Our salad growers spend a fortune on hand weeding under glass, and they can't spray. I want a self-driving, four-wheel laser weeder that straddles one bed and burns the weeds while they're small. We'd build 40 a year, and parts plus assembly should stay under €45,000 each.

The beds are flat, up to 1.0 m wide, with leaves up to 180 mm above the wheel paths. The paths are 220 mm wide and lie 1.4 to 1.65 m apart, centre to centre, depending on the house. The driver should be able to change the spacing in under a minute, with no jack and no tools. The machine has to get through a door 1.8 m wide and 1.8 m high, and turn round in a 3.3 m headland. Keep it under 1,200 kg. Between houses it should do at least 4.5 km/h, and it gets rained on there. Inside it's dusty.

Our agronomist wants at least 450 W of laser light in total, in spots no bigger than 4 mm, over the full width of the bed in one pass. One charge has to last three hours of weeding. People work nearby, so I want stop buttons at both ends. The lasers must go off when someone opens an electrical cabinet or walks up behind the machine.

The designer's answer:

**What the greenhouse fixes**

I take the loads at the 1,200 kg limit: 2.94 kN a wheel, and 2.06 kN of scrub at a friction of 0.7. The worst cases are a turn on the spot and the widest track, where the wheels stand furthest from the frame.

A 6.50-16 farm tyre, 760 across and 180 wide, fits the 220 path. Each wheel stands outside an upright leg, and the body hangs between the four legs.

| Choice | Taken | Alternative | Why it loses |
|---|---|---|---|
| Turning | Skid steering | Four steered wheels | Turned 47° for a spin, the tyre reaches 340 mm inward; the leg starts at 116. It also needs four more drives |
| Track | Powered screws | Telescopic legs with pins | Needs a jack |
| Beam aiming | Four scan heads | One central head | Must reach 32° sideways, and its beam grows 146 mm longer at the bed's edge |
| Tubes | Lengthwise | Crosswise | 1,740 long; 796 between the rails |
| Skin | Folded sheet | Moulded panels | Tools spread over 40 machines a year work against the cost aim |

**Covering the bed**

Sealed CO2 tubes are a cheap source of laser light, which serves the cost aim. Three of 130 W give 390 W, so there are four: 520 W. They lie 212 apart.

Each head has two galvanometer mirrors, the second 785 above the soil. It steers the beam 18° each way, so 785 × tan 18° = 255 mm. The outer heads cover x = -555 to 576; the last one stops at 17° on the right. A lens of 850 focal length sits 855 from the soil. At the field's edge the path is only 40 longer.

The camera looks down the same axis by a dichroic mirror that lets the laser through, so crop height causes little aiming error.

**Turning in the headland**

At the narrowest track, a spin needs 2.06 kN × 750/1,020 × 0.38 m = 575 N m a wheel. A 7 N m servo on an 80:1 reducer gives about 500 N m rated and 900 peak. At the estimated 900 kg the need is 431 N m, inside the rating; at 1,070 kg, with the bigger battery, it is 513, so the motor's heating in turns has to be worked out. The motor's 3,000 rpm gives 37.5 rpm at the wheel, or 5.4 km/h.

The reducer's own bearings carry no wheel load. A 42CrMo4 shaft, 45 across, runs in two taper roller bearings in a turned housing. At the inner foot of its seal collar it sees 2.94 kN × 60 mm + 1.54 kN × 380 mm = 761 N m, or 85 N/mm² of bending before the notch. Both feet have a 1.2 radius for that reason.

**Changing the track**

Two chromed tubes a leg, 90 and 70 across with walls of about 5, slide in PTFE-lined bushes in the frame. At full width the pair carries 2.94 kN × 394 mm + 1.54 kN × 1,287 mm = 3.1 kN m. Shared by stiffness, that is 82 N/mm² in the larger tube, a quarter of normalised C45's yield of about 340; fore-and-aft thrust and fatigue have yet to be added.

One worm jack an axle turns a left and a right Tr 30 × 6 screw, with about 4 kN at each. With a bush friction of 0.1 and a side drag of 0.2 on rolling tyres, a leg needs about 3.5 kN. Standing still it would need about 7 kN, so the track is changed only while the machine creeps. At 5 mm/s the 150 mm a side takes 30 s. The screws lock themselves. A low beam ties the two legs of a side so that they move together; shims and wide holes fit it without strain.

**Frame, skin and pieces**

Battery, chiller and laser supplies weigh 128 kg. As a central load over the 1,500 wheelbase, they put 33 N/mm² in the two upper 50 × 50 × 2.5 rails alone.

| Pieces | Material | Process and what it asks |
|---|---|---|
| Rails, uprights | S235 tube | Sawn, welded in a jig |
| Webs, deck, plates | S235, mostly 3–8 mm | Laser cut, some folded; rivet nuts set after coating |
| Leg channel and back | S355, 5 and 3 mm | Laser cut, folded, welded |
| Guide bosses, leg sleeves | S355 tube | Sawn or turned, then bored after welding into block or leg; the frame is welded with the blocks on mandrels, to keep them in line |
| Guide tubes | C45 | Turned, ground, chromed |
| Housing, hub | S355 | Turned from bar |
| Cabinets, doors, hood | DC01, 1.5–2 mm | Laser cut, folded |
| Caps, scan heads | 6061-T6 | Turned; milled |
| Laser sleeves | 6063-T6 tube | Sawn, drilled |
| Live-end laser caps | Acetal | Turned; they insulate the electrode |

Wheels, motors, reducers, bearings, jacks, tubes, galvanometers, chiller and, but for one interlock board, the electrics are bought.

**Power, heat and stopping**

The battery holds 48 V × 200 Ah = 9.6 kWh. If the laser supplies deliver nine tenths of their 800 W, the tubes shed 4 × (720 - 130) = 2,360 W; the chiller removes 2,500 W.

Four stop buttons and a radio stop feed a safety controller. It takes the drives' torque off, lets the brakes close and opens both contactors. The lasers' contactor also needs the key turned, both cabinet doors and the hood shut, and nobody before a rear-facing radar. The laser supplies stand under the hood, whose roof and side doors are only screwed on, so each of these three has its own switch, 3 from the sheet. The switches sit on brackets welded to the cable ducts, and stay wired when a panel comes off.

**Cables that must move**

Motor cables climb inside the leg, cross through a conduit and end in a loop that pays out the 150 mm of travel. Coolant hoses run between the laser sleeves. High-voltage leads have their own slot in the deck.

**Building and servicing it**

1. Weld the guide blocks, bore them, weld them into the frame, coat it, then press in the bushes.
2. Slide in the lasers from the control end, then their heads; steer each tube with set screws.
3. Fit electrics, legs, guide tubes, track drives and side beams.
4. Fit hood, cabinets, nose and wheels.

With the hood's roof off, the battery lifts out between the cable ducts. For the chiller, the right hood side comes off first, as it carries the air duct. Isolator, charging socket and coolant filler stand behind two hatches.

**Check against the brief**

| Target | Verdict |
|---|---|
| Self-driving | Not shown: depth camera and computer are in the model; steering and weed finding have to be programmed and tested |
| Bed 1.0 m | Met: 1,110 about the centre, on level soil |
| Leaves 180 mm | Met by the legs: 214 under the sole screws, of which the tyres' squash may take 34, to be measured; the curtains are to be tested |
| Paths 220 wide, 1.4–1.65 m apart | Met: tyre 180, track 1,384–1,684 |
| Track change under a minute, no jack or tools | 30 s by calculation; bush friction to be tested |
| Door 1.8 × 1.8 m | Met at the narrowest track: 1,564 wide, 1,589 high over the aerial |
| Headland 3.3 m | 2.93 m circle at the widest track; slip to be tested |
| 1,200 kg | Estimated 900, perhaps 1,030; half of the 80 kg battery again adds 40, and the curtains come on top; to be weighed |
| 4.5 km/h | Met: 5.4 |
| 450 W | 520 at the tubes; not shown at the soil: the optics may lose 70, to be measured |
| Spot 4 mm | About 3 estimated; to be tested |
| Three hours | Not shown: 3.2 h at a guessed mean of 3 kW; the lasers' firing time has to be worked out and tested. Missed if the lasers never pause |
| Rain and dust | Gaskets, drained door gutters, filters; to be tested. The heads and cameras in the open rear bay still need a cover |
| Stops at both ends, laser cut-off | Met for the buttons, two an end, for both cabinet doors and for the hood, whose roof and side doors each have a switch that opens the lasers' contactor. Missed at the hood's two hatches, which open by hand and have no switch; each must get one, in series with the hood's three. Missed behind the machine as long as the radar looks out under the light bar, where the curtains will block it; its field is to be tested from its new place |
| €45,000 | Not costed: parts and assembly have to be priced; CO2 tubes, folded sheet and bought drives serve it |

Weak spots that remain:

- The rear bay is open and the skirts end 450 above the ground, so this stays a class 4 laser. The radar watches only the rear; everyone near needs goggles. Curtains that withstand the beam must shut in its field on all sides, down to the soil, and the rear radar, which looks through that field, must move outside them; how they pass 180 mm leaves has to be tested. So has their fit beside the legs, which slide 150 mm, and the right tyre, which at the narrowest track stands only (1,384 - 180) / 2 - 576 = 26 mm from the field. Safety radars facing forward, sideways and, for reversing, backward must stop the wheels before they reach anyone, at a range worked out from the braking distance. The model that follows has none of the changes I call for yet, and it can't be released without the curtains, these radars and the hatches' switches.
- With all lasers firing without pause, supplies and chiller draw 4.3 kW and the 24 V side up to 24 × 20 = 480 W, so a charge lasts about 2 h. Three hours of that take 4.8 × 3 = 14.4 kWh, and the wheels' share comes on top, so the battery must grow by over half; its weight, room and price have to be worked out.
- The chiller has only 6% in hand; the tubes' heat has to be measured, and the chiller must grow if it is over 2,500 W.
- There is no suspension, so on a rough path two wheels can carry nearly everything and double the stresses above. Shaft, tubes and bearings have to be worked out at that load; a spin would need 1,150 N m at 1,200 kg, over the 900 peak, so one axle must pivot or the drives grow.
- At a field's corner the window's seat passes a beam only about 7 mm wide; the beam's width there has to be worked out, and the opening widened if it clips.
- The camera's mirror lies in the open and needs wiping; if dust dims it within a charge, it must get an air jet.

design.py (build123d, millimetres) builds the pieces and their assembly, and ends with product, the parts list, where each made piece names the folder of its shop programs. Its other words: bodies: what moves as one, the first standing still; joins: how the copies of a body hold; joints: a tree, each at 0 in the pose drawn; stops: copies that meet at the end of a range; couples: gears, screws, belts and cables; rolls: how it runs on the floor; cables: drawn only; order: each copy with the way it comes from, and how far; show: about six seconds of the product at work; along: threaded on before the wire is fixed; yearly: how many are made in a year; spec: the ratings, loads, sizes and flows of such a product; drives: what moves each axis; unit: two parts of one bought reducer or screw; tolerances: datums, sizes and fits that matter, by piece. Part 1 of 5:

FILE: design.py
"""Four-wheel greenhouse laser weeder: x across, y along travel (it drives toward -y, the control end is +y), z up."""
import math
from functools import cache

from build123d import *


# ---------------------------------------------------------------- wheels and axes
TYRE_D, TYRE_W, LUGS, LUG_H = 760, 180, 20, 22
RIM_SEAT, RIM_D, RIM_W = 406, 452, 148  # 16 inch drop-centre rim
WHEELBASE, TRACK = 1500, 1384
TRACK_TRAVEL = 150  # each side
AXLE = TYRE_D / 2
BOLT_CIRCLE, HUB_PILOT, DISC_T = 150, 85, 6  # six M14 wheel bolts

# ---------------------------------------------------------------- legs: x from the outer face, z from the axle
LEG_X, LEG_W, LEG_L, LEG_T, LEG_R, BACK_T = 576, 124, 300, 5, 6, 3
LEG_FOOT, LEG_TOP, LEG_CHAMFER, LEG_SEAM = -157, 1070, 20, -76
CAP_PITCH, TOP_Z = 228, 907
MID_Z, LOW_Z = TOP_Z - CAP_PITCH, TOP_Z - 2 * CAP_PITCH
BIG_CAP_D, SMALL_CAP_D, CAP_T, CAP_RECESS, CAP_HOLLOW, CAP_SINK = 210, 150, 25, 6, 20, 11.4
BIG_CAP_CIRCLE, SMALL_CAP_CIRCLE, HAND_HOLE = 170, 122, 96
SOLE_T, LUG_Y = 3, 128
CONDUIT_D, CONDUIT_Z, CONDUIT_L = 40, 520, 180  # carries the motor cables into the body
BEAM_W, BEAM_H, BEAM_X, BEAM_Z = 40, 100, -56, -60
BEAM_PLATE, BEAM_PAD_T, BEAM_PLATE_T = (92, 112), 12, 8
SHIM_T, BEAM_HOLE = 2, 12  # shims and wide holes fit the beam to the legs where their guides put them
BEAM_BOLTS = [(x, z) for x in (-33, 33) for z in (-24, 24)]
BEAM_L = WHEELBASE - LEG_L - 2 * (BEAM_PAD_T + SHIM_T + BEAM_PLATE_T)

# ---------------------------------------------------------------- wheel drive
PAD_D, PAD_T = 250, 8
HOUSING_D, HOUSING_PILOT, HOUSING_FLANGE, HOUSING_CIRCLE = 110, 114, 180, 150  # the O-ring passes clear through the pilot's hole
HOUSING_X = (-15, PAD_T, PAD_T + 12, 66)  # spigot's end, flange from and to, nose
BEARING_D, BEARING_OD, BEARING_T = 45, 85, 20.75  # ISO 355, 30209
CUP_X = (16, 35)  # the backs of the two cups
SEAL_D, SEAL_W = 60, 8  # DIN 3760
RING_X, RING_GROOVE, RING_CORD = -11, 4.15, 3
HUB_X, HUB_D, HUB_FLANGE, HUB_L = 72, 180, 18, 60
HUB_TAPER, HUB_DRAW = 0.1, 2  # 1:10, and the room at each end for the bolt to draw the hub up
SHOULDER_R = 1.2  # at both feet of the shaft's seal collar; the bearing's corner and the hub's chamfer clear it
HUB_WASHER_D, HUB_WASHER_T = 62, 12
DRIVE_D, DRIVE_END, THREAD_END, NUT_T = 40, -100, -18, 10
THREAD_START = CUP_X[0] - BEARING_T + 2
HUB_KEY, DRIVE_KEY = (12, 8, 50, 101), (12, 8, 70, -59)  # DIN 6885 A: wide, high, long, middle
HUB_KEY_DEPTH, DRIVE_KEY_DEPTH = 6, 5
REDUCER_D, MOTOR_X, MOTOR_Z, MOTOR_SIDE, MOTOR_BOLT = 180, -LEG_W / 2, 190, 110, 46
MOTOR_L, BRAKE_L, ENCODER_L, RATIO = 200, 45, 25, 80

# ---------------------------------------------------------------- track setting
TOP_GUIDE, MID_GUIDE = (90, 80), (70, 60)  # outside and bore
GUIDE_END, GUIDE_COLLAR, GUIDE_PLAY = 66, 7.5, 0.2
BOSS_WALL, BUSH_L, BUSH_WALL, BUSH_PRESS, WIPER_W, WIPER_SUNK = 5, 40, 5, 0.04, 7, 1.5
BOSS_SEAT, BOSS_LEDGE = WIPER_SUNK + WIPER_W + BUSH_L, 1
SLEEVE_L, SLEEVE_WALL, STOP_L, STOP_D = 126, 5, 20, 118
SCREW_D, SCREW_LEAD, SCREW_END, SCREW_L, SCREW_NUT_L = 30, 6, 20, 290, 45  # Tr 30 x 6
NUT_FLOAT, DOG_SCREW, DOG_POINT = 0.5, (10, 25), (7, 5)  # the nut floats on two dog points, ISO 4028: across and long
TRACK_HUB, TRACK_PIN, PIN_D = 62, 51, 8
PEG_R, PEG_D, PEG_L, PEG_OUT = 44, 4, 16, 4  # a pin in the large cap keeps tube and nut from turning with the screw
BOX_HALF, BOX_H, WEB_T, BULKHEAD_T, WEB_FLANGE = 85, 372, 3, 4, 100
INNER_BOSS = GUIDE_END + STOP_L + TRACK_TRAVEL
GEARBOX_HALF, DRIVE_PLATE_T, GEARBOX_BOLTS = 36, 8, [(y, z) for y in (-62, 62) for z in (-40, 40)]

# ---------------------------------------------------------------- frame
TUBE, TUBE_T, TUBE_R = 50, 2.5, 5
FRAME_X, FRAME_Y, FRAME_TOP, BED_TOP, UPRIGHT_FOOT = 448, 1100, 1000, 700, 510
SPAN = 2 * (FRAME_X - TUBE)
BOSS_L = FRAME_X - INNER_BOSS
END_RAIL_H, DECK_T, DECK_RAIL, DECK_Y = 100, 3, 335, 655
POST_Y, POST_W, POST_D, POST_TOP, POST_GAP = 1035, 60, 40, 1204, 3
SKIRT_SCREWS, BELLY_SCREWS = (-935, -570, 0, 570, 935), (-850, -285, 285, 850)
NOSE_SCREWS, GUARD_SCREWS = (560, 960), (730, 900)
APRON_SCREWS, APRON_Z = (-357, -119, 119, 357), 980
FLOOR_Y, FLOOR_SLOT = 860, (780, 60, 908)  # the slot: wide, long, middle
HOSE_SLOT, HOSE_SLOT_AT, LEAD_SLOT, LEAD_SLOT_AT = (520, 60), (0, 595), (50, 80), (-360, 56)  # in the deck
CLIP_SCREW_X, CLIP_AXIS = 12, 5.8
BAY_CLIPS = [(-212, -1), (-16, -1), (196, -1), (216, 1), (4, 1)]  # the cable's x, and the side of the screw

# ---------------------------------------------------------------- skin
SKIN, SKIN_R = 1.5, 2
BODY_X, BODY_Y, CORNER = FRAME_X + SKIN, 1185, 50
WAIST, ROOF, EAVE = FRAME_TOP + DECK_T, 1532, 14
NOSE_FOOT, SKIRT_FOOT, SKIRT_Y, GUARD_FOOT, GUARD_L = 452, 450, 1000, 505, 130
HOOD_X, HOOD_Y, HOOD_T, SILL_H = 492, 540, 2, 48
CABINET_SCREWS = [(WHEELBASE / 2 + s * 168, z) for s in (-1, 1) for z in (1040, 1180)]
DOOR_W, DOOR_H, DOOR_D, DOOR_T, DOOR_Z, DOOR_GAP = 720, 420, 24, 2, 1256, 3
PIVOT, DOOR_SWING = (-338, 12), 110  # x, and depth behind the face
STAY_R, STAY_PIN, STAY_GAP = 100, -140, 4  # the pin that ends the swing: radius and angle about the pivot; room for its friction washer
LOCK, LUG_T = (315, 1298), 5
TONGUE_T, TONGUE_W, TONGUE_L, TONGUE_RAMP, TONGUE_LEAD = 4, 28, 42, 20, 3  # its edges slope, and draw the door in by the lead
JAMB_X, JAMB_T, JAMB_D = DOOR_W / 2 + DOOR_GAP + 1, 4, 39  # stiffens each side of the door's opening
LIP_W, LIP_H, LIP_OFF, LIP_DEPTH = 648, 376, 18, 8  # the gutter's lip, which the door's seal meets: its shift toward the lock, and its edge behind the face
DOOR_SEAL_W, DOOR_SEAL_T = 16, 9
DOOR_SWITCH = (26 - LIP_OFF - LIP_W / 2, 26 - LIP_H / 2)
GASKET_T, GASKET_GAP = 3, 2  # sponge under the hood's roof, side doors and hatches: free and squeezed
PANEL_HOLE, CLINCH_HOLE, FAN_NUT_HOLE = 22.3, 6.4, 5.4  # IEC 60947-5-1 mounting hole; M5 and M4 clinch nuts
RIVET_NUTS = {5: (7, 5.6, 6.8, 5.5), 6: (9, 7.2, 8.2, 6.5)}  # hole, bore of the neck, length behind the wall as set, length of the thread
GLAND_D, GLAND, GLAND_NUT = 12, (7, 15, 21, 5, 7), (18, 5)  # cable, flats, height, hexagon and stem; flats and height
RIB = (780, 30, 15)  # under the roofs and along the nose's foot: long, high, wide
SCREEN, SCREEN_Z, SCREEN_CUT = (216, 171), 1166, (184, 140)
DOOR_CLIP_X, KEY_CLIP_Z = 225, 1310
SCREEN_SCREWS = [(x, z) for x in (-100, 100) for z in (-77, 77)]
BUTTON_X, BUTTON_ROWS = 143, [1240 - 48 * k for k in range(4)]
STOP_Z, TOWER_Z, AERIAL_Z = 1086, 1190, 1487
VENT_Y, VENT_L, VENT_D, VENT_Z, VENT_H = 988, 165, 86, 1210, 306
VENT_FLANGE, VENT_SCREWS, FILTER_T = 18, [(x, z) for x in (-93, 93) for z in (-118, 0, 118)], 15
FAN_Z, FAN_PITCH = 1445, 105  # 120 mm fan
GRIP_PITCH, GRIP_Z, CABINET_GRIP_Y = 100, 1079, 1091
HOOD_FOOT_X, HOOD_FOOT_SCREWS, HOOD_ROOF_SCREWS = 459, (-450, 0, 450), (-480, 0, 480)
HOOD_ROOF_X, ROOF_LAP = 434, 25  # the row of screws, and how far the hood's roof laps the cabinets' roofs
# The sides of the hood differ; -1 is the left and 1 the right
SIDE_DOOR, SIDE_DOOR_H, SIDE_DOOR_Z = {-1: (0, 980), 1: (-165, 600)}, 446, 1275  # y, long
LOUVRES = {-1: [(195, 465, 1090, 1345, 12), (-425, -55, 1094, 1238, 7)], 1: [(-315, 40, 1116, 1240, 10)]}  # y from and to, z from and to, slots
LOUVRE_T, LOUVRE_RIM, LOUVRE_FOOT = 12, 12, 4
HATCH, HATCH_SIZE, HATCH_LOCK, HATCH_T = {-1: (-315, 1354), 1: (-60, 1357)}, (220, 172), 40, 2
HATCH_OPENING, KNUCKLE_D, KNUCKLE_L = (-80, 65), 8, 20  # from the hatch's middle toward its lock
HATCH_STRIP = 5  # the width of its gasket, which two fingers squeeze by the wing knob
HATCH_AXIS = (-HATCH_SIZE[0] / 2 - KNUCKLE_D / 2 - 0.5, 0, 0.5)
# Isolator, charging socket and coolant filler stand right behind the hatches: side, and y from the hatch's middle
SERVICE = {"Isolator": (-1, -27), "Charging socket": (-1, 43), "Coolant filler": (1, -7)}
SERVICE_Z, SERVICE_W, SERVICE_HOLE, SERVICE_DEPTH, SERVICE_SCREWS = 1328, 66, 51, 45, [(0, -34), (0, 34)]
# The hood's switches: y and z behind the side doors, y under the roof, from a switch's seat to the sheet that it senses, and from its middle to its bracket's bend
SWITCH_Y, SWITCH_Z, ROOF_SWITCH_Y, SWITCH_SEAT, SWITCH_ARM = {-1: -120, 1: 80}, 1440, -40, JAMB_D - DOOR_T, 41
DOME, SIDE_SENSOR = {-1: (40, 1245), 1: (-390, 1255)}, {-1: (15, 1090), 1: (-185, 1090)}
GRIPS = {-1: (515,), 1: (170, -497)}
HOOD_LOUVRES, GRILLE = [(165, 520, 1375, 1499, 10)], (335, 1160, 220)  # in the right side; the round grille: y, z, across
PLENUM_Y, PLENUM_FOOT, PLENUM_TOP = (178, 507), 1014, 1500  # leads the chiller's hot air to both
SENSOR_Z, BLANK_AT, BLANK = 869, [(-194, 876), (194, 876)], (140, 85)  # two plates close the openings for further sensors
BLANK_SCREWS = [(x, z) for x in (-62, 62) for z in (-35, 35)]
LAMP_Z, LAMP_SCREWS, LAMP_REACH, LAMP_T = 562, (475, 525), 34, 5
PLATE, PLATE_Z = (180, 55), 920
RECEIVER, APRON_HOLE = (-400, 935), (-320, 1130)
BELLY_GLAND, PERSON_SENSOR = (-42, -1130), (0, 450)

# ---------------------------------------------------------------- laser modules: origin on the first mirror, the beam runs along +y
HEAD_PITCH, HEAD_SIDE, HEAD_Y, BEAM_AXIS = 212, 78, 995, 785
HEAD_OFF, HEAD_BACK, HEAD_FRONT, COVER_T = 12, -45, 30, 3
HEAD_LO, HEAD_HI = HEAD_OFF - HEAD_SIDE / 2, HEAD_OFF + HEAD_SIDE / 2
# The mirrors can swing 20 degrees; the beam is fired within 3.5 on the first and 9 on the second (8.5 toward the right skirt): 200 along, and from x = -555 to 576 across
MIRROR_GAP, MIRROR_SWING, GALVO_D, EXIT_D = 30, 20, 20, 30
HEAD_POCKET = (-14, 45, -14, 18, -15, 6.5)  # x, z, floor, corner radius
HEAD_SCREWS, COVER_SCREWS = [(-15, 38), (39, 38)], [(HEAD_OFF + s * x, z) for x, z in ((23, 24), (17, -20)) for s in (-1, 1)]
SHELF_SCREWS, SHELF_T, SHELF_END, CAMERA_Y = [(-15, -30), (15, -30)], 8, 95, 72
CAMERA_SCREWS = [(MIRROR_GAP, CAMERA_Y - 11), (MIRROR_GAP, CAMERA_Y + 11)]
SET_SCREW_Z, SET_SCREW_Y, SNOOT = 35, -31, (70, 40)
MIRROR_FRAME_T, MIRROR_SCREWS = 1, [(-24, 38), (24, 38)]
MIRROR_L, MIRROR_LAND, MIRROR_DROP = 56, 3.5, 1.5  # the camera's mirror: long, its glued rim, and its shift down the mitre, where the beam has swung furthest
WINDOW_D, WINDOW_T, WINDOW_CORD = 38.1, 4, 2.5
WINDOW_SEAT = WINDOW_T + 0.8 * WINDOW_CORD
MODULE_X = [(k - 1.5) * HEAD_PITCH - HEAD_OFF for k in range(4)]
LASER_D, LASER_SLEEVE, LASER_WALL, LASER_L, LASER_Y = 80, 110, 3, 1740, -305  # sleeve's near end
LASER_CAP_D, LASER_CAP_T, LASER_SPIGOT, TARGET_CIRCLE = 120, 12, 20, 70
STEER_ROOM = 10  # the rear cap's bore and holes are this much wider than what they pass, so that the steered tube swings clear
INSULATOR_L, INSULATOR_BORE, BOOT_D = 80, LASER_D + STEER_ROOM, 24  # the earthed sleeve ends 56 short of the tube's live end
LASER_SLEEVE_L = LASER_L - INSULATOR_L
COLLAR_D, COLLAR_BORE, COLLAR_L, RING_T, RING_SQUEEZE = 96, 88, 20, 10, 1.5  # three set screws in each saddle steer the tube by a collar, 4 each way
LASER_PORTS = [(-20, -20), (20, -20), (0, 20)]  # water in, water out, high voltage
GLASS_END, PORT_L = LASER_L - 24, 52
STAND_T, SADDLE_T, FOOT_PITCH, BED_T, BED_HOLES = 10, 12, 84, 4, 35
SADDLE_Y = (-435, -1895)
BED_Y = [HEAD_Y + HEAD_BACK - STAND_T / 2, *(HEAD_Y + y for y in SADDLE_Y)]
LIGHT_RAIL, LIGHT_RAIL_SCREWS, LIGHT_CLIPS = 40, (-200, 200), (-295, 295)
LIGHT_L = SPAN - 16
STUB_X = (LIGHT_L - LIGHT_RAIL) / 2

# ---------------------------------------------------------------- bought electrics: wide, high, deep, and where they stand
UNIT_T = 3
DRIVER, TRACK_DRIVER, SCANNER = (100, 180, 70), (64, 100, 44), (90, 100, 70)
COMPUTER, CONVERTER, BUSBAR, CONTACTOR, FUSE = (200, 130, 100), (150, 100, 60), (206, 80, 70), (70, 100, 80), (64, 110, 60)
BATTERY, CHILLER, SUPPLY = (600, 360, 290), (600, 330, 350), (130, 220, 180)
SAFETY, PRECHARGER = (68, 100, 120), (50, 60, 44)
BOARD, BOARD_T, BOARD_R, BOARD_AT, BOARD_LIFT = (120, 90), 1.6, 3, (190, 1290), 10
BOARD_PLUGS = {**{name: (x, 34) for x, name in zip(range(-42, 41, 20), ("supply", "computer", "drives", "safety", "contactor"))}, "lasers": (44, -4),
               **{name: (x, -34) for x, name in zip(range(-40, 41, 16), ("chiller", "lamp", "light bar", "front tower", "rear tower", "fans"))}}
BOARD_HOLES = [(x, y) for x in (-55, 55) for y in (-40, 40)]
DRIVERS_AT, TRACK_DRIVER_AT = [(-345, 1170), (345, 1170)], (0, 1270)
SCANNERS_AT, COMPUTER_AT = [(x, 1095) for x in (-195, -65, 65, 195)], (-160, 1262)
BUSBAR_AT, CONVERTER_AT, CONTACTOR_AT, FUSE_AT = (-160, 1295), (-160, 1090), (120, 1200), (220, 1200)
SAFETY_AT, PRECHARGER_AT = (80, 1290), (0, 1075)
BATTERY_AT, CHILLER_AT, SUPPLIES_AT = (0, -330), (0, 335), [(x, 5) for x in (-240, -80, 80, 240)]
DECK_UNITS = [("Laser supply", SUPPLY, SUPPLIES_AT), ("Chiller", CHILLER, [CHILLER_AT]), ("Battery", BATTERY, [BATTERY_AT])]
LASER_SWITCHGEAR = [("Contactor", CONTACTOR, [(370, -40)]), ("Precharger", PRECHARGER, [(380, -420)])]  # on the deck too
AXLE_UNITS = [("Wheel driver", DRIVER, DRIVERS_AT), ("Track driver", TRACK_DRIVER, [TRACK_DRIVER_AT])]
PLATE_UNITS = {-1: [*AXLE_UNITS, ("Distribution block", BUSBAR, [BUSBAR_AT]), ("Converter", CONVERTER, [CONVERTER_AT]), ("Contactor", CONTACTOR, [CONTACTOR_AT]), ("Main fuse", FUSE, [FUSE_AT]),
                    ("Precharger", PRECHARGER, [PRECHARGER_AT])],
               1: [*AXLE_UNITS, ("Computer", COMPUTER, [COMPUTER_AT]), ("Scanner controller", SCANNER, SCANNERS_AT), ("Safety controller", SAFETY, [SAFETY_AT])]}
MOTOR_PLUGS, GALVO_PLUGS, PLUG_DEPTH = {"u": -32, "v": -16, "w": 16, "encoder": 32}, {"first": -30, "second": -15}, 16
DUCT_X, DUCT_W, DUCT_H = 378, 90, 40  # battery and chiller lift out between the ducts
PLATE_Y = WHEELBASE / 2 + BOX_HALF + WEB_T
CORE_D, TUBE_LEAD_D, HOSE_D, HOSE_PITCH = 7, 8, 12, 30
DROP_Y, RISER_Y = PLATE_Y + DRIVER[2] - PLUG_DEPTH, 922  # the two rows of cables through a cabinet's floor
RISERS = {"camera 1": -240, "camera 2": -16, "camera 3": 196, "camera 4": 216, "light bar": 4, "person": 24}
HOSE_LANES, LEAD_LANES = [x - math.copysign(98, x) for x in MODULE_X], range(-21, 22, 14)

PITCH = {3: 0.5, 4: 0.7, 5: 0.8, 6: 1, 8: 1.25, 10: 1.5, 12: 1.5, 14: 2, 16: 2, 22: 1.5, 45: 1.5}
CLEAR = {3: 3.4, 4: 4.5, 5: 5.5, 6: 6.6, 8: 9, 10: 11, 14: 15.5, 16: 17.5}
X, Y, Z = Vector(1, 0, 0), Vector(0, 1, 0), Vector(0, 0, 1)
BASE = (Align.CENTER, Align.CENTER, Align.MIN)
CUT = Mode.SUBTRACT


# ================================================================ features
def block(x, y, z, mode=Mode.ADD):
    """A box between two values of x, of y and of z."""
    with Locations([(sum(x) / 2, sum(y) / 2, sum(z) / 2)]):
        Box(abs(x[1] - x[0]), abs(y[1] - y[0]), abs(z[1] - z[0]), mode=mode)


def rods(points, way, d, length, mode=Mode.ADD):
    with Locations(*[Plane(Vector(p), z_dir=way) for p in points]):
        Cylinder(d / 2, length, align=BASE, mode=mode)


def holes(points, way, d, depth):
    rods(points, way, d, depth, CUT)


def blind_hole(point, way, d, depth):
    """It ends in the drill's point."""
    holes([point], way, d, depth)
    with Locations(Plane(Vector(point) + way * depth, z_dir=way)):
        Cone(d / 2, 0, 0.3 * d, align=BASE, mode=CUT)


def blind_taps(points, way, d, depth):
    """Threads with their tap drill three pitches deeper."""
    holes(points, way, d, depth)
    holes(points, way, round(d - PITCH[d], 1), depth + 3 * PITCH[d])


def rivet_holes(points, way, depth, d=5):
    """Countersunk, so that the rivet nuts lie flush."""
    with Locations(*[Plane(Vector(p), z_dir=-way) for p in points]):
        CounterSinkHole(RIVET_NUTS[d][0] / 2, RIVET_NUTS[d][0] / 2 + 0.5, depth, 90)


def both(size):
    return (-size / 2, size / 2)


def ring_of(circle, count, start=0):
    return [(circle / 2 * math.cos(a), circle / 2 * math.sin(a)) for a in (math.radians(start + 360 * k / count) for k in range(count))]


def polar(radius, angle):
    return Vector(radius, 0).rotate(Axis.Z, angle)


def half_section(*corners):
    """What is revolved about z: corners are (diameter, z) or (diameter, z, chamfer)."""
    with BuildSketch(Plane.XZ) as section:
        Polygon(*[(c[0] / 2, c[1]) for c in corners], align=None)
        for d, z, size in (c for c in corners if len(c) == 3):
            chamfer(section.vertices().sort_by_distance((d / 2, z, 0))[0], size)
    return section.sketch


def outline(plane, corners, radius=0):
    with BuildSketch(plane) as shape:
        Polygon(*corners, align=None)
        if radius:
            fillet(shape.vertices(), radius)
    return shape.sketch


def panes(plane, centres, w, h, radius):
    with BuildSketch(plane) as shape:
        with Locations(*centres):
            RectangleRounded(w, h, radius)
    return shape.sketch


def box_section(plane, w, h, wall=TUBE_T, radius=TUBE_R):
    with BuildSketch(plane) as section:
        RectangleRounded(w, h, radius)
        RectangleRounded(w - 2 * wall, h - 2 * wall, radius - wall, mode=CUT)
    return section.sketch


def folded(plane, line, t, r):
    """The section of a folded sheet: the metal lies to the left of the line, and r is the inside radius of its bends."""
    face = [Vector(*p) for p in line]
    normals = [(b - a).normalized().rotate(Axis.Z, 90) for a, b in zip(face, face[1:])]
    back = [p + (m + n) * t / (1 + m.dot(n)) for p, m, n in zip(face, [normals[0], *normals], [*normals, normals[-1]])]
    with BuildSketch(plane) as section:
        Polygon(*face, *back[::-1], align=None)
        for k in range(1, len(face) - 1):
            left = normals[k - 1].cross(normals[k]).Z > 0
            fillet(section.vertices().sort_by_distance(face[k])[0], r + t * left)
            fillet(section.vertices().sort_by_distance(back[k])[0], r + t * (not left))
    return section.sketch


def flange(a, b, out, down, depth, t=SKIN, r=SKIN_R):
    """Folds a flange of 90 degrees from the edge a to b of a sheet's show face: out points away from the sheet, down into its metal."""
    a, b = Vector(a), Vector(b)
    plane = Plane(a, x_dir=out, z_dir=out.cross(down))
    extrude(folded(plane, [(-1, 0), (r + t, 0), (r + t, depth)], t, r), (b - a).length, dir=(b - a).normalized())


def pan(w, h, depths, t=SKIN, r=SKIN_R):
    """A tray with its show face on z = 0 and flanges toward -z, at +x, +y, -x and -y."""
    x, y = w / 2 - r - t, h / 2 - r - t
    block((-x, x), (-y, y), (-t, 0))
    for out, a, b, depth in zip((X, Y, -X, -Y), ((x, -y), (x, y), (-x, y), (-x, -y)), ((x, y), (-x, y), (-x, -y), (x, -y)), depths):
        flange(a, b, out, -Z, depth, t, r)


def hexagon(flats, height, level=0):
    with BuildSketch(Plane.XY.offset(level)) as shape:
        RegularPolygon(flats / 2, 6, major_radius=False)
    extrude(shape.sketch, height)


def ears(size):
    """Where the screws of a bought unit stand."""
    w, h, _ = size
    if size in (BATTERY, CHILLER):  # at their ends, behind the side doors
        return [(x, y) for x in both(w + 20) for y in both(h - 24)]
    return [(x, y) for x in both(w - 24) for y in both(h + 16)] if w >= 200 else [(0, y) for y in both(h + 16)]


def unit_screws(units):
    return [(x + a, y + b) for _, size, spots in units for x, y in spots for a, b in ears(size)]


def unit_case(size, screw=5, radius=4):
    """The case of a bought unit on its mounting plate."""
    w, h, d = size
    extrude(panes(Plane.XY, [(0, 0)], *((w + 40, h) if size in (BATTERY, CHILLER) else (w, h + 32)), radius), UNIT_T)
    extrude(panes(Plane.XY, [(0, 0)], w, h, radius), d)
    holes(ears(size), Z, CLEAR[screw], UNIT_T)


# ================================================================ frame
@cache
def make_side_rail():
    with BuildPart() as rail:
        extrude(box_section(Plane.XZ, TUBE, TUBE), FRAME_Y - TUBE, both=True)
        rivet_holes([(TUBE / 2, y, 0) for y in SKIRT_SCREWS], -X, TUBE_T)
        rivet_holes([(0, y, -TUBE / 2) for y in BELLY_SCREWS], Z, TUBE_T)  # in the upper rails they are drains
    return rail.part


@cache
def make_cross_rail():
    with BuildPart() as rail:
        extrude(box_section(Plane.YZ, TUBE, TUBE), SPAN / 2, both=True)
    return rail.part


@cache
def make_bay_rail():
    with BuildPart() as rail:
        extrude(box_section(Plane.YZ, TUBE, TUBE), SPAN / 2, both=True)
        holes([(x + HEAD_OFF, TUBE / 2, 0) for x in MODULE_X], -Y, 16, TUBE_T)
        rivet_holes([(x, (TUBE - LIGHT_RAIL) / 2, -TUBE / 2) for x in LIGHT_RAIL_SCREWS], Z, TUBE_T)
        rivet_holes([(x, 0, -TUBE / 2) for x in both(2 * STUB_X)], Z, TUBE_T)
        rivet_holes([(x + side * CLIP_SCREW_X, 0, TUBE / 2) for x, side in BAY_CLIPS], -Z, TUBE_T)
    return rail.part


@cache
def make_end_rail():
    with BuildPart() as rail:
        extrude(box_section(Plane.YZ, TUBE, END_RAIL_H), SPAN / 2, both=True)
        rivet_holes([(x, TUBE / 2, APRON_Z - FRAME_TOP + END_RAIL_H / 2) for x in APRON_SCREWS], -Y, TUBE_T)
    return rail.part


@cache
def make_upright():
    with BuildPart() as upright:
        extrude(box_section(Plane.XY, TUBE, TUBE), FRAME_TOP - TUBE - BED_TOP)
    return upright.part


@cache
def make_corner_upright():
    with BuildPart() as upright:
        extrude(box_section(Plane.XY, TUBE, TUBE), FRAME_TOP - UPRIGHT_FOOT)
        rivet_holes([(TUBE / 2, 0, z - UPRIGHT_FOOT) for z in NOSE_SCREWS], -X, TUBE_T)
    return upright.part


@cache
def make_bed_angle():
    with BuildPart() as angle:
        extrude(outline(Plane.YZ, [(0, 0), (TUBE, 0), (TUBE, BED_T), (BED_T, BED_T), (BED_T, TUBE), (0, TUBE)]), SPAN / 2, both=True)
        holes([(x + s, 0, BED_HOLES) for x in MODULE_X for s in (0, *both(FOOT_PITCH))], Y, CLEAR[6], BED_T)  # a key reaches the lowest steering screw through the middle one
    return angle.part


@cache
def make_corner_post():
    foot = BED_TOP - TUBE
    with BuildPart() as post:
        extrude(box_section(Plane.XY, POST_D, POST_W), POST_TOP - foot)
        rivet_holes([(POST_D / 2, 0, z - foot) for z in GUARD_SCREWS], -X, TUBE_T)
    return post.part


@cache
def make_post_cap():
    with BuildPart() as cap:
        extrude(panes(Plane.XY, [(0, 0)], POST_D, POST_W, TUBE_R), DECK_T)
    return cap.part


@cache
def make_post_packer():
    with BuildPart() as packer:
        extrude(panes(Plane.YZ, [(0, 0)], 44, 36, 3), POST_GAP)
    return packer.part


@cache
def make_deck():
    """Its side flanges are the blue sills."""
    bend = 2 * DECK_T
    x, y = HOOD_X - bend, HOOD_Y - bend
    with BuildPart() as deck:
        block((-x, x), (-y, y), (-DECK_T, 0))
        block(both(SPAN + 24), both(2 * DECK_Y), (-DECK_T, 0))
        for s in (-1, 1):
            flange((s * x, -y, 0), (s * x, y, 0), s * X, -Z, SILL_H, DECK_T, DECK_T)
            for e in (-1, 1):
                flange((s * (BODY_X + 2), e * y, 0), (s * x, e * y, 0), e * Y, -Z, SILL_H, DECK_T, DECK_T)
        rivet_holes(unit_screws(DECK_UNITS), -Z, DECK_T, 6)
        rivet_holes(unit_screws(LASER_SWITCHGEAR) + [(s * HOOD_FOOT_X, v) for s in (-1, 1) for v in HOOD_FOOT_SCREWS], -Z, DECK_T)
        for at, size in ((HOSE_SLOT_AT, HOSE_SLOT), (LEAD_SLOT_AT, LEAD_SLOT)):
            extrude(panes(Plane.XY, [at], *size, 20), -DECK_T, mode=CUT)
    return deck.part


@cache
def make_cabinet_floor():
    w, length, middle = FLOOR_SLOT
    with BuildPart() as floor:
        block(both(2 * FRAME_X - 12), (FLOOR_Y - 12 - middle, FRAME_Y - 6 - middle), (0, SKIN))
        extrude(panes(Plane.XY, [(0, 0)], w, length, 20), SKIN, mode=CUT)
    return floor.part


@cache
def make_box_floor():
    with BuildPart() as floor:  # closes a guide box from below
        extrude(panes(Plane.XY, [(0, 0)], SPAN, 2 * BOX_HALF - TUBE, 6), SKIN)
    return floor.part


def grommet(size, t, passages):
    """A split rubber plate that grips a slot's edge, and seals round each cable at (x, y, diameter)."""
    w, length = size
    with BuildPart() as plate:
        extrude(panes(Plane.XY.offset(-1), [(0, 0)], w + 12, length + 12, 26), t + 2)
        extrude(panes(Plane.XY, [(0, 0)], w + 12, length + 12, 26), t, mode=CUT)
        extrude(panes(Plane.XY, [(0, 0)], w, length, 20), t)
        for x, y, d in passages:
            holes([(x, y, -1)], Z, d, t + 2)
    return plate.part


def floor_grommet(drops, risers):
    """The drops hang from the plugs above them, and the risers pass in front of the units."""
    drops = [*drops, *((x - plug, CORE_D) for x, _ in DRIVERS_AT for plug in MOTOR_PLUGS.values())]
    return grommet(FLOOR_SLOT[:2], SKIN, [(x, y - FLOOR_SLOT[2], d) for y, row in ((DROP_Y, drops), (RISER_Y, risers)) for x, d in row])


@cache
def make_front_grommet():
    return floor_grommet([], [(0, 6)])


@cache
def make_rear_grommet():
    return floor_grommet([(x - plug, 6) for x, _ in SCANNERS_AT for plug in GALVO_PLUGS.values()], [(x, 7) for x in RISERS.values()])


@cache
def make_hose_grommet():
    return grommet(HOSE_SLOT, DECK_T, [(x, y, HOSE_D) for x in HOSE_LANES for y in both(HOSE_PITCH)])


@cache
def make_lead_grommet():
    return grommet(LEAD_SLOT, DECK_T, [(0, y, TUBE_LEAD_D) for y in LEAD_LANES])


# ================================================================ guide boxes and track setting
def web(windows, units=(), spots=(), d=0):
    """One wall of a guide box, flanged at both ends for the cabinet's screws. Its inner face is y = 0."""
    with BuildPart() as wall:
        extrude(folded(Plane.XY, [(-FRAME_X, WEB_FLANGE), (-FRAME_X, 0), (FRAME_X, 0), (FRAME_X, WEB_FLANGE)], WEB_T, WEB_T), BOX_H)
        block(both(2 * FRAME_X), (40, WEB_FLANGE), (VENT_Z - FRAME_TOP, BOX_H), CUT)  # room for the vent boxes' nuts
        for centres, w, h in windows:
            extrude(panes(Plane.XZ, [(x, z - FRAME_TOP) for x, z in centres], w, h, 14), -WEB_T, mode=CUT)
        if units:
            rivet_holes([(x, WEB_T, z - FRAME_TOP) for x, z in unit_screws(units)], -Y, WEB_T)
        if spots:
            holes([(x, 0, z - FRAME_TOP) for x, z in spots], Y, d, WEB_T)
        for s in (-1, 1):
            rivet_holes([(s * FRAME_X, y - PLATE_Y + WEB_T, z - FRAME_TOP) for y, z in CABINET_SCREWS[2:]], -s * X, WEB_T)
    return wall.part


@cache
def make_guide_web():
    windows = [([(x, 1186) for x in (-150, 150)], 160, 290), ([(x, 1186) for x in (-350, 350)], 110, 290)]
    return web(windows)


PLATE_WINDOW = ([(0, 1165)], 64, 50)


@cache
def make_control_back_plate():
    return web([PLATE_WINDOW], PLATE_UNITS[1], [(BOARD_AT[0] + x, BOARD_AT[1] + z) for x, z in BOARD_HOLES], 3)


@cache
def make_power_back_plate():
    return web([PLATE_WINDOW], PLATE_UNITS[-1])


def bush_d(guide):
    return guide[0] + 2 * BUSH_WALL


def boss_d(guide):
    return bush_d(guide) + 2 * BOSS_WALL


def sleeve_d(guide):
    return guide[0] + 2 * SLEEVE_WALL


@cache
def make_drive_plate():
    """Leads the screws' thrust from the gear case into both webs; the case finds its place in the wide holes, with both nuts run in."""
    with BuildPart() as plate:
        with BuildSketch(Plane.YZ):
            RectangleRounded(2 * BOX_HALF, 120, 2)
            with Locations((0, 40)):
                SlotCenterToCenter(80, 42, 90, mode=CUT)
            with Locations(*GEARBOX_BOLTS):
                Circle(5, mode=CUT)
        extrude(amount=DRIVE_PLATE_T)
    return plate.part


@cache
def make_bulkhead():
    with BuildPart() as plate:
        corners = [(-BOX_HALF, 0), (BOX_HALF, 0), (BOX_HALF, BOX_H), (-BOX_HALF, BOX_H)]
        extrude(outline(Plane.YZ, corners, 2), BULKHEAD_T)
        for guide, z in ((TOP_GUIDE, TOP_Z), (MID_GUIDE, MID_Z)):
            holes([(0, 0, AXLE + z - FRAME_TOP)], X, boss_d(guide) + 0.4, BULKHEAD_T)
    return plate.part


def boss(guide):
    """One tube takes both bushes of a guide tube, each against the floor of its seat."""
    with BuildPart() as part:
        Cylinder(boss_d(guide) / 2, BOSS_L, align=BASE)
        holes([(0, 0)], Z, bush_d(guide) - 2 * BOSS_LEDGE, BOSS_L)
        holes([(0, 0, 0), (0, 0, BOSS_L - BOSS_SEAT)], Z, bush_d(guide) - BUSH_PRESS, BOSS_SEAT)
    return part.part


def bush(guide):
    bore, d = guide[0], bush_d(guide)
    with BuildPart() as part:
        revolve(half_section((bore, 0, 1), (d, 0, 1), (d, BUSH_L, 1), (bore, BUSH_L, 1)), Axis.Z)
    return part.part


def wiper(guide):
    bore, d = guide[0] - GUIDE_PLAY, bush_d(guide)
    with BuildPart() as part:
        revolve(half_section((bore + 4, 0), (d, 0), (d, WIPER_W, 0.5), (bore, WIPER_W), (bore, WIPER_W - 1.5), (bore + 4, 3)), Axis.Z)
    return part.part


def sleeve(guide):
    """Its flange lies on the leg's back, and meets the boss at the narrowest track. The weld at its other end lies in the chamfer, and is dressed flush."""
    bore, d, rim, t = guide[0], sleeve_d(guide), boss_d(guide) + 2, LEG_X - LEG_W - FRAME_X
    with BuildPart() as part:
        revolve(half_section((bore, 0, 1), (rim, 0, 0.5), (rim, t, 0.5), (d, t), (d, SLEEVE_L, SLEEVE_WALL / 2), (bore, SLEEVE_L, 1)), Axis.Z)
    return part.part


def guide_tube(guide, driven):
    """Its inner end is at z = 0; the collar lies between the leg's sleeve and the cap."""
    d, bore, collar = guide[0] - GUIDE_PLAY, guide[1], FRAME_X + SLEEVE_L - GUIDE_END
    with BuildPart() as part:
        revolve(half_section((bore, 0), (d, 0, 1.5), (d, collar), (guide[0] + 8, collar), (guide[0] + 8, collar + GUIDE_COLLAR, 0.5), (bore, collar + GUIDE_COLLAR)), Axis.Z)
        if driven:
            holes([(-d / 2, 0, STOP_L / 2)], X, DOG_SCREW[0] + 0.2, d)
            blind_hole((0, PEG_R, collar + GUIDE_COLLAR), -Z, 5.5, PEG_OUT + 0.5)
    return part.part


@cache
def make_top_boss():
    return boss(TOP_GUIDE)


@cache
def make_lower_boss():
    return boss(MID_GUIDE)


@cache
def make_top_bush():
    return bush(TOP_GUIDE)


@cache
def make_lower_bush():
    return bush(MID_GUIDE)


@cache
def make_top_wiper():
    return wiper(TOP_GUIDE)


@cache
def make_lower_wiper():
    return wiper(MID_GUIDE)


@cache
def make_top_sleeve():
    return sleeve(TOP_GUIDE)


@cache
def make_lower_sleeve():
    return sleeve(MID_GUIDE)


@cache
def make_top_guide_tube():
    return guide_tube(TOP_GUIDE, True)


@cache
def make_lower_guide_tube():
    return guide_tube(MID_GUIDE, False)


@cache
def make_stop_collar():
    with BuildPart() as collar:
        revolve(half_section((TOP_GUIDE[0], 0, 1), (STOP_D, 0, 1), (STOP_D, STOP_L, 1), (TOP_GUIDE[0], STOP_L, 1)), Axis.Z)
        holes([(-STOP_D / 2, 0, STOP_L / 2)], X, DOG_SCREW[0], STOP_D)
    return collar.part


@cache
def make_track_nut():
    """Bought with its two pockets milled to drawing."""
    d, (point, reach) = TOP_GUIDE[1] - 2 * NUT_FLOAT, DOG_POINT
    with BuildPart() as nut:
        revolve(half_section((SCREW_D, 0, 1), (d, 0, 1), (d, STOP_L + 2, 1), (50, STOP_L + 2), (50, SCREW_NUT_L, 1), (SCREW_D, SCREW_NUT_L, 1)), Axis.Z)
        for s in (-1, 1):
            with BuildSketch(Plane((s * d / 2, 0, STOP_L / 2), x_dir=Y, z_dir=-s * X)):
                SlotCenterToCenter(2 * NUT_FLOAT, point + 0.05)
            extrude(amount=reach, mode=CUT)
    return nut.part


@cache
def make_dog_screw():
    """z = 0 is the root of its point."""
    (d, length), (point, reach) = DOG_SCREW, DOG_POINT
    with BuildPart() as part:
        revolve(half_section((0, -reach), (point, -reach, 0.3), (point, 0), (d, 0, 0.8), (d, length - reach, 0.8), (0, length - reach)), Axis.Z)
        with BuildSketch(Plane.XY.offset(length - reach)):
            RegularPolygon(d / 4, 6, major_radius=False)
        extrude(amount=-0.6 * d, mode=CUT)
    return part.part


@cache
def make_track_screw():
    """Bought with its end turned and drilled to drawing."""
    with BuildPart() as screw:
        revolve(half_section((0, 2), (SCREW_END, 2, 1), (SCREW_END, TRACK_HUB), (SCREW_D, TRACK_HUB), (SCREW_D, SCREW_L, 2), (0, SCREW_L)), Axis.Z)
        holes([(-SCREW_END / 2, 0, TRACK_PIN)], X, PIN_D, SCREW_END)
    return screw.part


@cache
def make_track_motor():
    """A worm screw jack with its flange toward +x and the motor hanging down; its thrust bearings hold the output both ways."""
    with BuildPart() as case:
        extrude(panes(Plane.YZ, [(0, 0)], 146, 104, 10), GEARBOX_HALF, both=True)
        holes([(-GEARBOX_HALF, 0, 0)], X, 35.1, 2 * GEARBOX_HALF)
        holes([(-10, 0, 0)], X, 72, 20)
        rods([(0, -36, -52)], -Z, 70, 130)
        rods([(0, -36, -182)], -Z, 50, 22)
        block((-14, 14), (-6, 12), (-135, -105))
        holes([(GEARBOX_HALF, y, z) for y, z in GEARBOX_BOLTS], -X, 8, 20)
    return case.part


@cache
def make_track_motor_output():
    with BuildPart() as output:
        rods([(-TRACK_HUB, 0, 0)], X, 35, 2 * TRACK_HUB)
        rods([(-9.95, 0, 0)], X, 70, 19.9)
        holes([(-TRACK_HUB, 0, 0)], X, SCREW_END, 2 * TRACK_HUB)
        holes([(x, 0, -20) for x in both(2 * TRACK_PIN)], Z, PIN_D, 40)
    return output.part


# ================================================================ legs
def leg_plan():
    x, y, c = -LEG_W, LEG_L / 2, LEG_CHAMFER
    return [(0, -y), (0, y), (x + c, y), (x, y - c), (x, c - y), (x + c, -y)]


def cap_screws(circle, count):
    return ring_of(circle, count, 180 / count)


BIG_SCREWS, SMALL_SCREWS = cap_screws(BIG_CAP_CIRCLE, 6), cap_screws(SMALL_CAP_CIRCLE, 4)
HOUSING_SCREWS = cap_screws(HOUSING_CIRCLE, 6)
SLEEVE_HOLES = [(MID_Z, sleeve_d(MID_GUIDE) + 0.4), (TOP_Z, sleeve_d(TOP_GUIDE) + 0.4)]


def on_leg(x, z, pattern):
    """A pattern of a turned piece, as it lies on a leg's wall."""
    return [(x, b, z - a) for a, b in pattern]


@cache
def make_leg_channel():
    y = LEG_L / 2
    with BuildPart() as channel:
        extrude(folded(Plane.XY.offset(LEG_FOOT), [(LEG_SEAM, -y), (0, -y), (0, y), (LEG_SEAM, y)], LEG_T, LEG_R), LEG_TOP - LEG_FOOT)
        for z, d in ((0, HOUSING_PILOT + 0.5), (LOW_Z, HAND_HOLE), *SLEEVE_HOLES):
            holes([(0, 0, z)], -X, d, LEG_T)
        holes(on_leg(0, 0, HOUSING_SCREWS), -X, CLEAR[10], LEG_T)
        holes(on_leg(0, TOP_Z, BIG_SCREWS) + on_leg(0, MID_Z, SMALL_SCREWS) + on_leg(0, LOW_Z, SMALL_SCREWS), -X, 5, LEG_T)
    return channel.part


@cache
def make_leg_back():
    with BuildPart() as back:
        line = [(LEG_SEAM, LEG_L / 2), *leg_plan()[2:], (LEG_SEAM, -LEG_L / 2)]
        extrude(folded(Plane.XY.offset(LEG_FOOT), line, BACK_T, BACK_T), LEG_TOP - LEG_FOOT)
        for z, d in ((0, HAND_HOLE), (CONDUIT_Z, CONDUIT_D + 0.4), *SLEEVE_HOLES):
            holes([(-LEG_W, 0, z)], X, d, BACK_T)
        holes(on_leg(-LEG_W, 0, SMALL_SCREWS), X, 5, BACK_T)
    return back.part


@cache
def make_leg_top():
    with BuildPart() as top:
        extrude(outline(Plane.XY, leg_plan(), LEG_R + LEG_T), BACK_T)
    return top.part


@cache
def make_leg_sole():
    with BuildPart() as sole:
        extrude(outline(Plane.XY, leg_plan(), LEG_R + LEG_T), SOLE_T)
        holes([(BEAM_X + 14, y) for y in both(2 * LUG_Y)], Z, CLEAR[6], SOLE_T)
        holes([(MOTOR_X, 70)], Z, 8, SOLE_T)  # drain
    return sole.part


@cache
def make_drive_rest():
    """Stands on the sole, and keeps the reducer in line while the hub is out."""
    with BuildPart() as rest:
        extrude(outline(Plane.YZ, [(-50, LEG_FOOT), (50, LEG_FOOT), (50, -80), (-50, -80)], 2), SOLE_T)
        holes([(0, 0, 0)], X, REDUCER_D + 1, SOLE_T)
    return rest.part


@cache
def make_sole_lug():
    with BuildPart() as lug:
        extrude(panes(Plane.XY, [(0, 0)], 44, LEG_L - 2 * LEG_T - 2 * LUG_Y, 2), PAD_T)
        holes([(0, 0)], Z, 6, PAD_T)
    return lug.part


@cache
def make_hub_pad():
    with BuildPart() as pad:
        Cylinder(PAD_D / 2, PAD_T, align=BASE)
        holes([(0, 0)], Z, HOUSING_PILOT + 0.5, PAD_T)
        holes(HOUSING_SCREWS, Z, CLEAR[10], PAD_T)
    return pad.part


@cache
def make_conduit():
    with BuildPart() as pipe:
        Cylinder(CONDUIT_D / 2, CONDUIT_L, align=BASE)
        holes([(0, 0)], Z, CONDUIT_D - 4, CONDUIT_L)
    return pipe.part


@cache
def make_conduit_bush():
    with BuildPart() as bush:
        revolve(half_section((CONDUIT_D - 6, -10), (CONDUIT_D - 4.6, -10), (CONDUIT_D - 3.4, -6), (CONDUIT_D - 4, -6), (CONDUIT_D - 4, 0), (CONDUIT_D, 0), (CONDUIT_D, 2.5), (CONDUIT_D - 6, 2.5, 1.5)), Axis.Z)
    return bush.part


def beam_plate(t, hole):
    with BuildPart() as plate:
        extrude(panes(Plane.XY, [(0, 0)], *BEAM_PLATE, 18), t)
        holes(BEAM_BOLTS, Z, hole, t)
    return plate.part


@cache
def make_beam_pad():
    return beam_plate(BEAM_PAD_T, 10)


@cache
def make_beam_end_plate():
    return beam_plate(BEAM_PLATE_T, BEAM_HOLE)


@cache
def make_beam_shim():
    return beam_plate(SHIM_T, BEAM_HOLE)


@cache
def make_side_beam():
    with BuildPart() as beam:
        extrude(box_section(Plane.XZ, BEAM_W, BEAM_H), BEAM_L / 2, both=True)
        holes([(0, 0, -BEAM_H / 2)], Z, 6.5, TUBE_T)  # vent and drain
    return beam.part


def cap(d, guide, screws, pinned=False):
    """It seats on the leg; its recess shuts the guide tube's collar in with 0.5 to spare, and is hollowed over the tube's bore."""
    recess, hollow = guide[0] + 20, guide[1] - 4
    with BuildPart() as part:
        revolve(half_section((0, CAP_HOLLOW), (hollow, CAP_HOLLOW), (hollow, CAP_RECESS, 0.5), (recess, CAP_RECESS), (recess, 0, 0.5), (d, 0, 0.5), (d, CAP_T, 2), (0, CAP_T)), Axis.Z)
        with Locations(*[(a, b, CAP_T) for a, b in screws]):
            CounterSinkHole(CLEAR[5] / 2, CAP_SINK / 2, CAP_T, 90)
        if pinned:
            blind_hole((0, PEG_R, CAP_RECESS), Z, PEG_D, PEG_L - PEG_OUT)
    return part.part


@cache
def make_large_cap():
    return cap(BIG_CAP_D, TOP_GUIDE, BIG_SCREWS, True)


@cache
def make_small_cap():
    return cap(SMALL_CAP_D, MID_GUIDE, SMALL_SCREWS)


# ================================================================ hubs and wheel drives: z runs outward along the axle, from the leg's outer face
@cache
def make_bearing_housing():
    start, a, b, nose = HOUSING_X
    spigot, root, seat = HOUSING_D - 0.04, HOUSING_D - 1.6 * RING_CORD, BEARING_OD - 0.04  # P7
    with BuildPart() as housing:
        revolve(half_section((seat, start, 1), (spigot, start, 1), (spigot, RING_X), (root, RING_X), (root, RING_X + RING_GROOVE), (spigot, RING_X + RING_GROOVE),
                             (spigot, 1 - LEG_T), (HOUSING_PILOT, 1 - LEG_T, 1), (HOUSING_PILOT, a), (HOUSING_FLANGE, a, 1), (HOUSING_FLANGE, b, 1), (HOUSING_D, b), (HOUSING_D, nose, 1), (seat, nose, 1),
                             (seat, CUP_X[1]), (75, CUP_X[1], 0.5), (75, CUP_X[0], 0.5), (seat, CUP_X[0])), Axis.Z)
        holes([(u, v, a) for u, v in HOUSING_SCREWS], Z, CLEAR[10], b - a)
    return housing.part


def key_shape(key, floor):
    """The outline of a round-ended key, at its seat's floor on the +y side of the shaft."""
    w, _, length, middle = key
    with BuildSketch(Plane((0, floor, middle), x_dir=Z, z_dir=Y)) as shape:
        SlotOverall(length, w)
    return shape.sketch


def taper_d(z):
    return BEARING_D - HUB_TAPER * (z - HUB_X)


@cache
def make_hub_shaft():
    collar, neck, end, seat = CUP_X[1] + BEARING_T, HUB_X - HUB_DRAW, HUB_X + HUB_L - HUB_DRAW, BEARING_D + 0.02  # m6
    with BuildPart() as shaft:
        revolve(half_section((0, DRIVE_END), (DRIVE_D - 0.02, DRIVE_END, 1), (DRIVE_D - 0.02, THREAD_END), (BEARING_D, THREAD_END, 1), (BEARING_D, THREAD_START), (seat, THREAD_START + 1),
                             (seat, collar), (SEAL_D, collar, 1), (SEAL_D, neck, 2), (taper_d(neck), neck), (taper_d(end), end), (0, end)), Axis.Z)
        fillet(shaft.edges().filter_by(GeomType.CIRCLE).filter_by_position(Axis.Z, collar - 0.1, neck + 0.1).sort_by(SortBy.RADIUS)[:2], SHOULDER_R)
        extrude(key_shape(HUB_KEY, BEARING_D / 2 - HUB_KEY_DEPTH), 10, mode=CUT)
        for turn in (0, 180):
            extrude(key_shape(DRIVE_KEY, DRIVE_D / 2 - DRIVE_KEY_DEPTH).rotate(Axis.Z, turn), 10, mode=CUT)
        blind_taps([(0, 0, end)], -Z, 16, 32)
    return shaft.part


@cache
def make_hub_key():
    with BuildPart() as key:
        extrude(key_shape(HUB_KEY, BEARING_D / 2 - HUB_KEY_DEPTH), HUB_KEY[1])
    return key.part


@cache
def make_drive_key():
    with BuildPart() as key:
        extrude(key_shape(DRIVE_KEY, DRIVE_D / 2 - DRIVE_KEY_DEPTH), DRIVE_KEY[1])
    return key.part


HUB_KEYWAY = BEARING_D / 2 - HUB_KEY_DEPTH + HUB_KEY[1] + 0.3


@cache
def make_wheel_hub():
    """Its skirt reaches over the housing's nose as a mud shield."""
    face, end, skirt = HUB_X + HUB_FLANGE, HUB_X + HUB_L, HUB_X - 10
    with BuildPart() as hub:
        revolve(half_section((taper_d(HUB_X), HUB_X, 1), (HOUSING_D + 4, HUB_X), (HOUSING_D + 4, skirt, 0.5), (HOUSING_D + 14, skirt, 0.5), (HOUSING_D + 14, HUB_X), (HUB_D, HUB_X, 1),
                             (HUB_D, face, 1), (HUB_PILOT - 0.2, face), (HUB_PILOT - 0.2, end, 1), (taper_d(end), end)), Axis.Z)
        block(both(HUB_KEY[0]), (0, HUB_KEYWAY), (HUB_X, end), CUT)
        holes([(u, v, HUB_X) for u, v in WHEEL_BOLTS], Z, 14, HUB_FLANGE)
    return hub.part


WHEEL_BOLTS = ring_of(BOLT_CIRCLE, 6, 30)


@cache
def make_hub_washer():
    with BuildPart() as washer:
        Cylinder(HUB_WASHER_D / 2, HUB_WASHER_T, align=BASE)
        holes([(0, 0)], Z, CLEAR[16], HUB_WASHER_T)
    return washer.part


# The inside of the bearing
CONE_BORE = BEARING_D

CONE_OD = BEARING_OD
CONE_T = BEARING_T
CONE_B = 19  # width of the inner ring
CONE_CW = 16  # width of the outer ring
CONE_RI = 1.5  # inner ring: corner radius at the back, smallest
CONE_RO = 1.5  # outer ring: corner radius at the back, smallest
CONE_ROLLER = 9.4  # roller diameter, middle
CONE_N = 19  # rollers
CONE_ANGLE = 14.931  # outer raceway from the axis
CONE_LEAN = 13.06  # roller axis from the shaft's axis
CONE_APEX = -129.426  # height where the cones meet
CONE_S = 143.826  # from there to the roller's middle


@cache
def make_bearing_cup():
    slope = math.tan(math.radians(CONE_ANGLE))
    with BuildPart() as ring:
        Cylinder(CONE_OD / 2, CONE_CW, align=(Align.CENTER, Align.CENTER, Align.MIN))
        fillet(ring.edges().filter_by(GeomType.CIRCLE).sort_by(Axis.Z)[0], CONE_RO)
        Cone(0.04 - CONE_APEX * slope, 0.04 + (CONE_CW - CONE_APEX) * slope, CONE_CW, align=(Align.CENTER, Align.CENTER, Align.MIN), mode=Mode.SUBTRACT)
    return ring.part


@cache
def make_bearing_cone():
    half = math.radians(CONE_ANGLE - CONE_LEAN)  # the roller's own taper
    slope = math.tan(math.radians(CONE_LEAN) - half)
    long = 0.68 * CONE_B
    low, high = CONE_T - 0.87 * CONE_B, CONE_T - 0.19 * CONE_B  # the raceway lies between two ribs
    r_low, r_high = (low - CONE_APEX) * slope + 0.05, (high - CONE_APEX) * slope + 0.05
    cage = (CONE_BORE + CONE_OD) / 4 + 0.2 * CONE_ROLLER
    flare = 0.41 * CONE_B * math.tan(math.radians(CONE_LEAN))
    with BuildPart() as ring:
        with Locations((0, 0, (low + high) / 2)):
            Cone(cage - flare, cage + flare, 0.82 * CONE_B)
            Cone(cage - flare - 0.12 * CONE_ROLLER, cage + flare - 0.12 * CONE_ROLLER, 0.82 * CONE_B, mode=Mode.SUBTRACT)
        with Locations(*[Rot(0, 0, 360 * k / CONE_N) * Pos(0, 0, CONE_APEX) * Rot(0, CONE_LEAN, 0) * Pos(0, 0, CONE_S) for k in range(CONE_N)]):
            Cone((CONE_S - long / 2) * math.tan(half), (CONE_S + long / 2) * math.tan(half), long)
        with BuildSketch(Plane.XZ):
            Polygon((CONE_BORE / 2, CONE_T - CONE_B), (r_low + 0.12 * CONE_ROLLER, CONE_T - CONE_B), (r_low + 0.12 * CONE_ROLLER, low), (r_low, low), (r_high, high),
                    (r_high + 0.35 * CONE_ROLLER, high), (r_high + 0.35 * CONE_ROLLER, CONE_T), (CONE_BORE / 2, CONE_T), align=None)
        revolve(axis=Axis.Z)
        fillet(ring.edges().filter_by(GeomType.CIRCLE).group_by(Axis.Z)[-1].sort_by(SortBy.RADIUS)[0], CONE_RI)
    return ring.part


@cache
def make_hub_seal():
    with BuildPart() as seal:
        revolve(half_section((SEAL_D, 1), (SEAL_D + 4, 0), (SEAL_D + 7, 5.5), (BEARING_OD - 4, 5.5), (BEARING_OD - 4, 0), (BEARING_OD, 0, 0.5), (BEARING_OD, SEAL_W), (SEAL_D, SEAL_W)), Axis.Z)
    return seal.part


@cache
def make_housing_ring():
    with BuildPart() as ring:
        Torus(HOUSING_D / 2 - 0.4 * RING_CORD, RING_CORD / 2)
    return ring.part
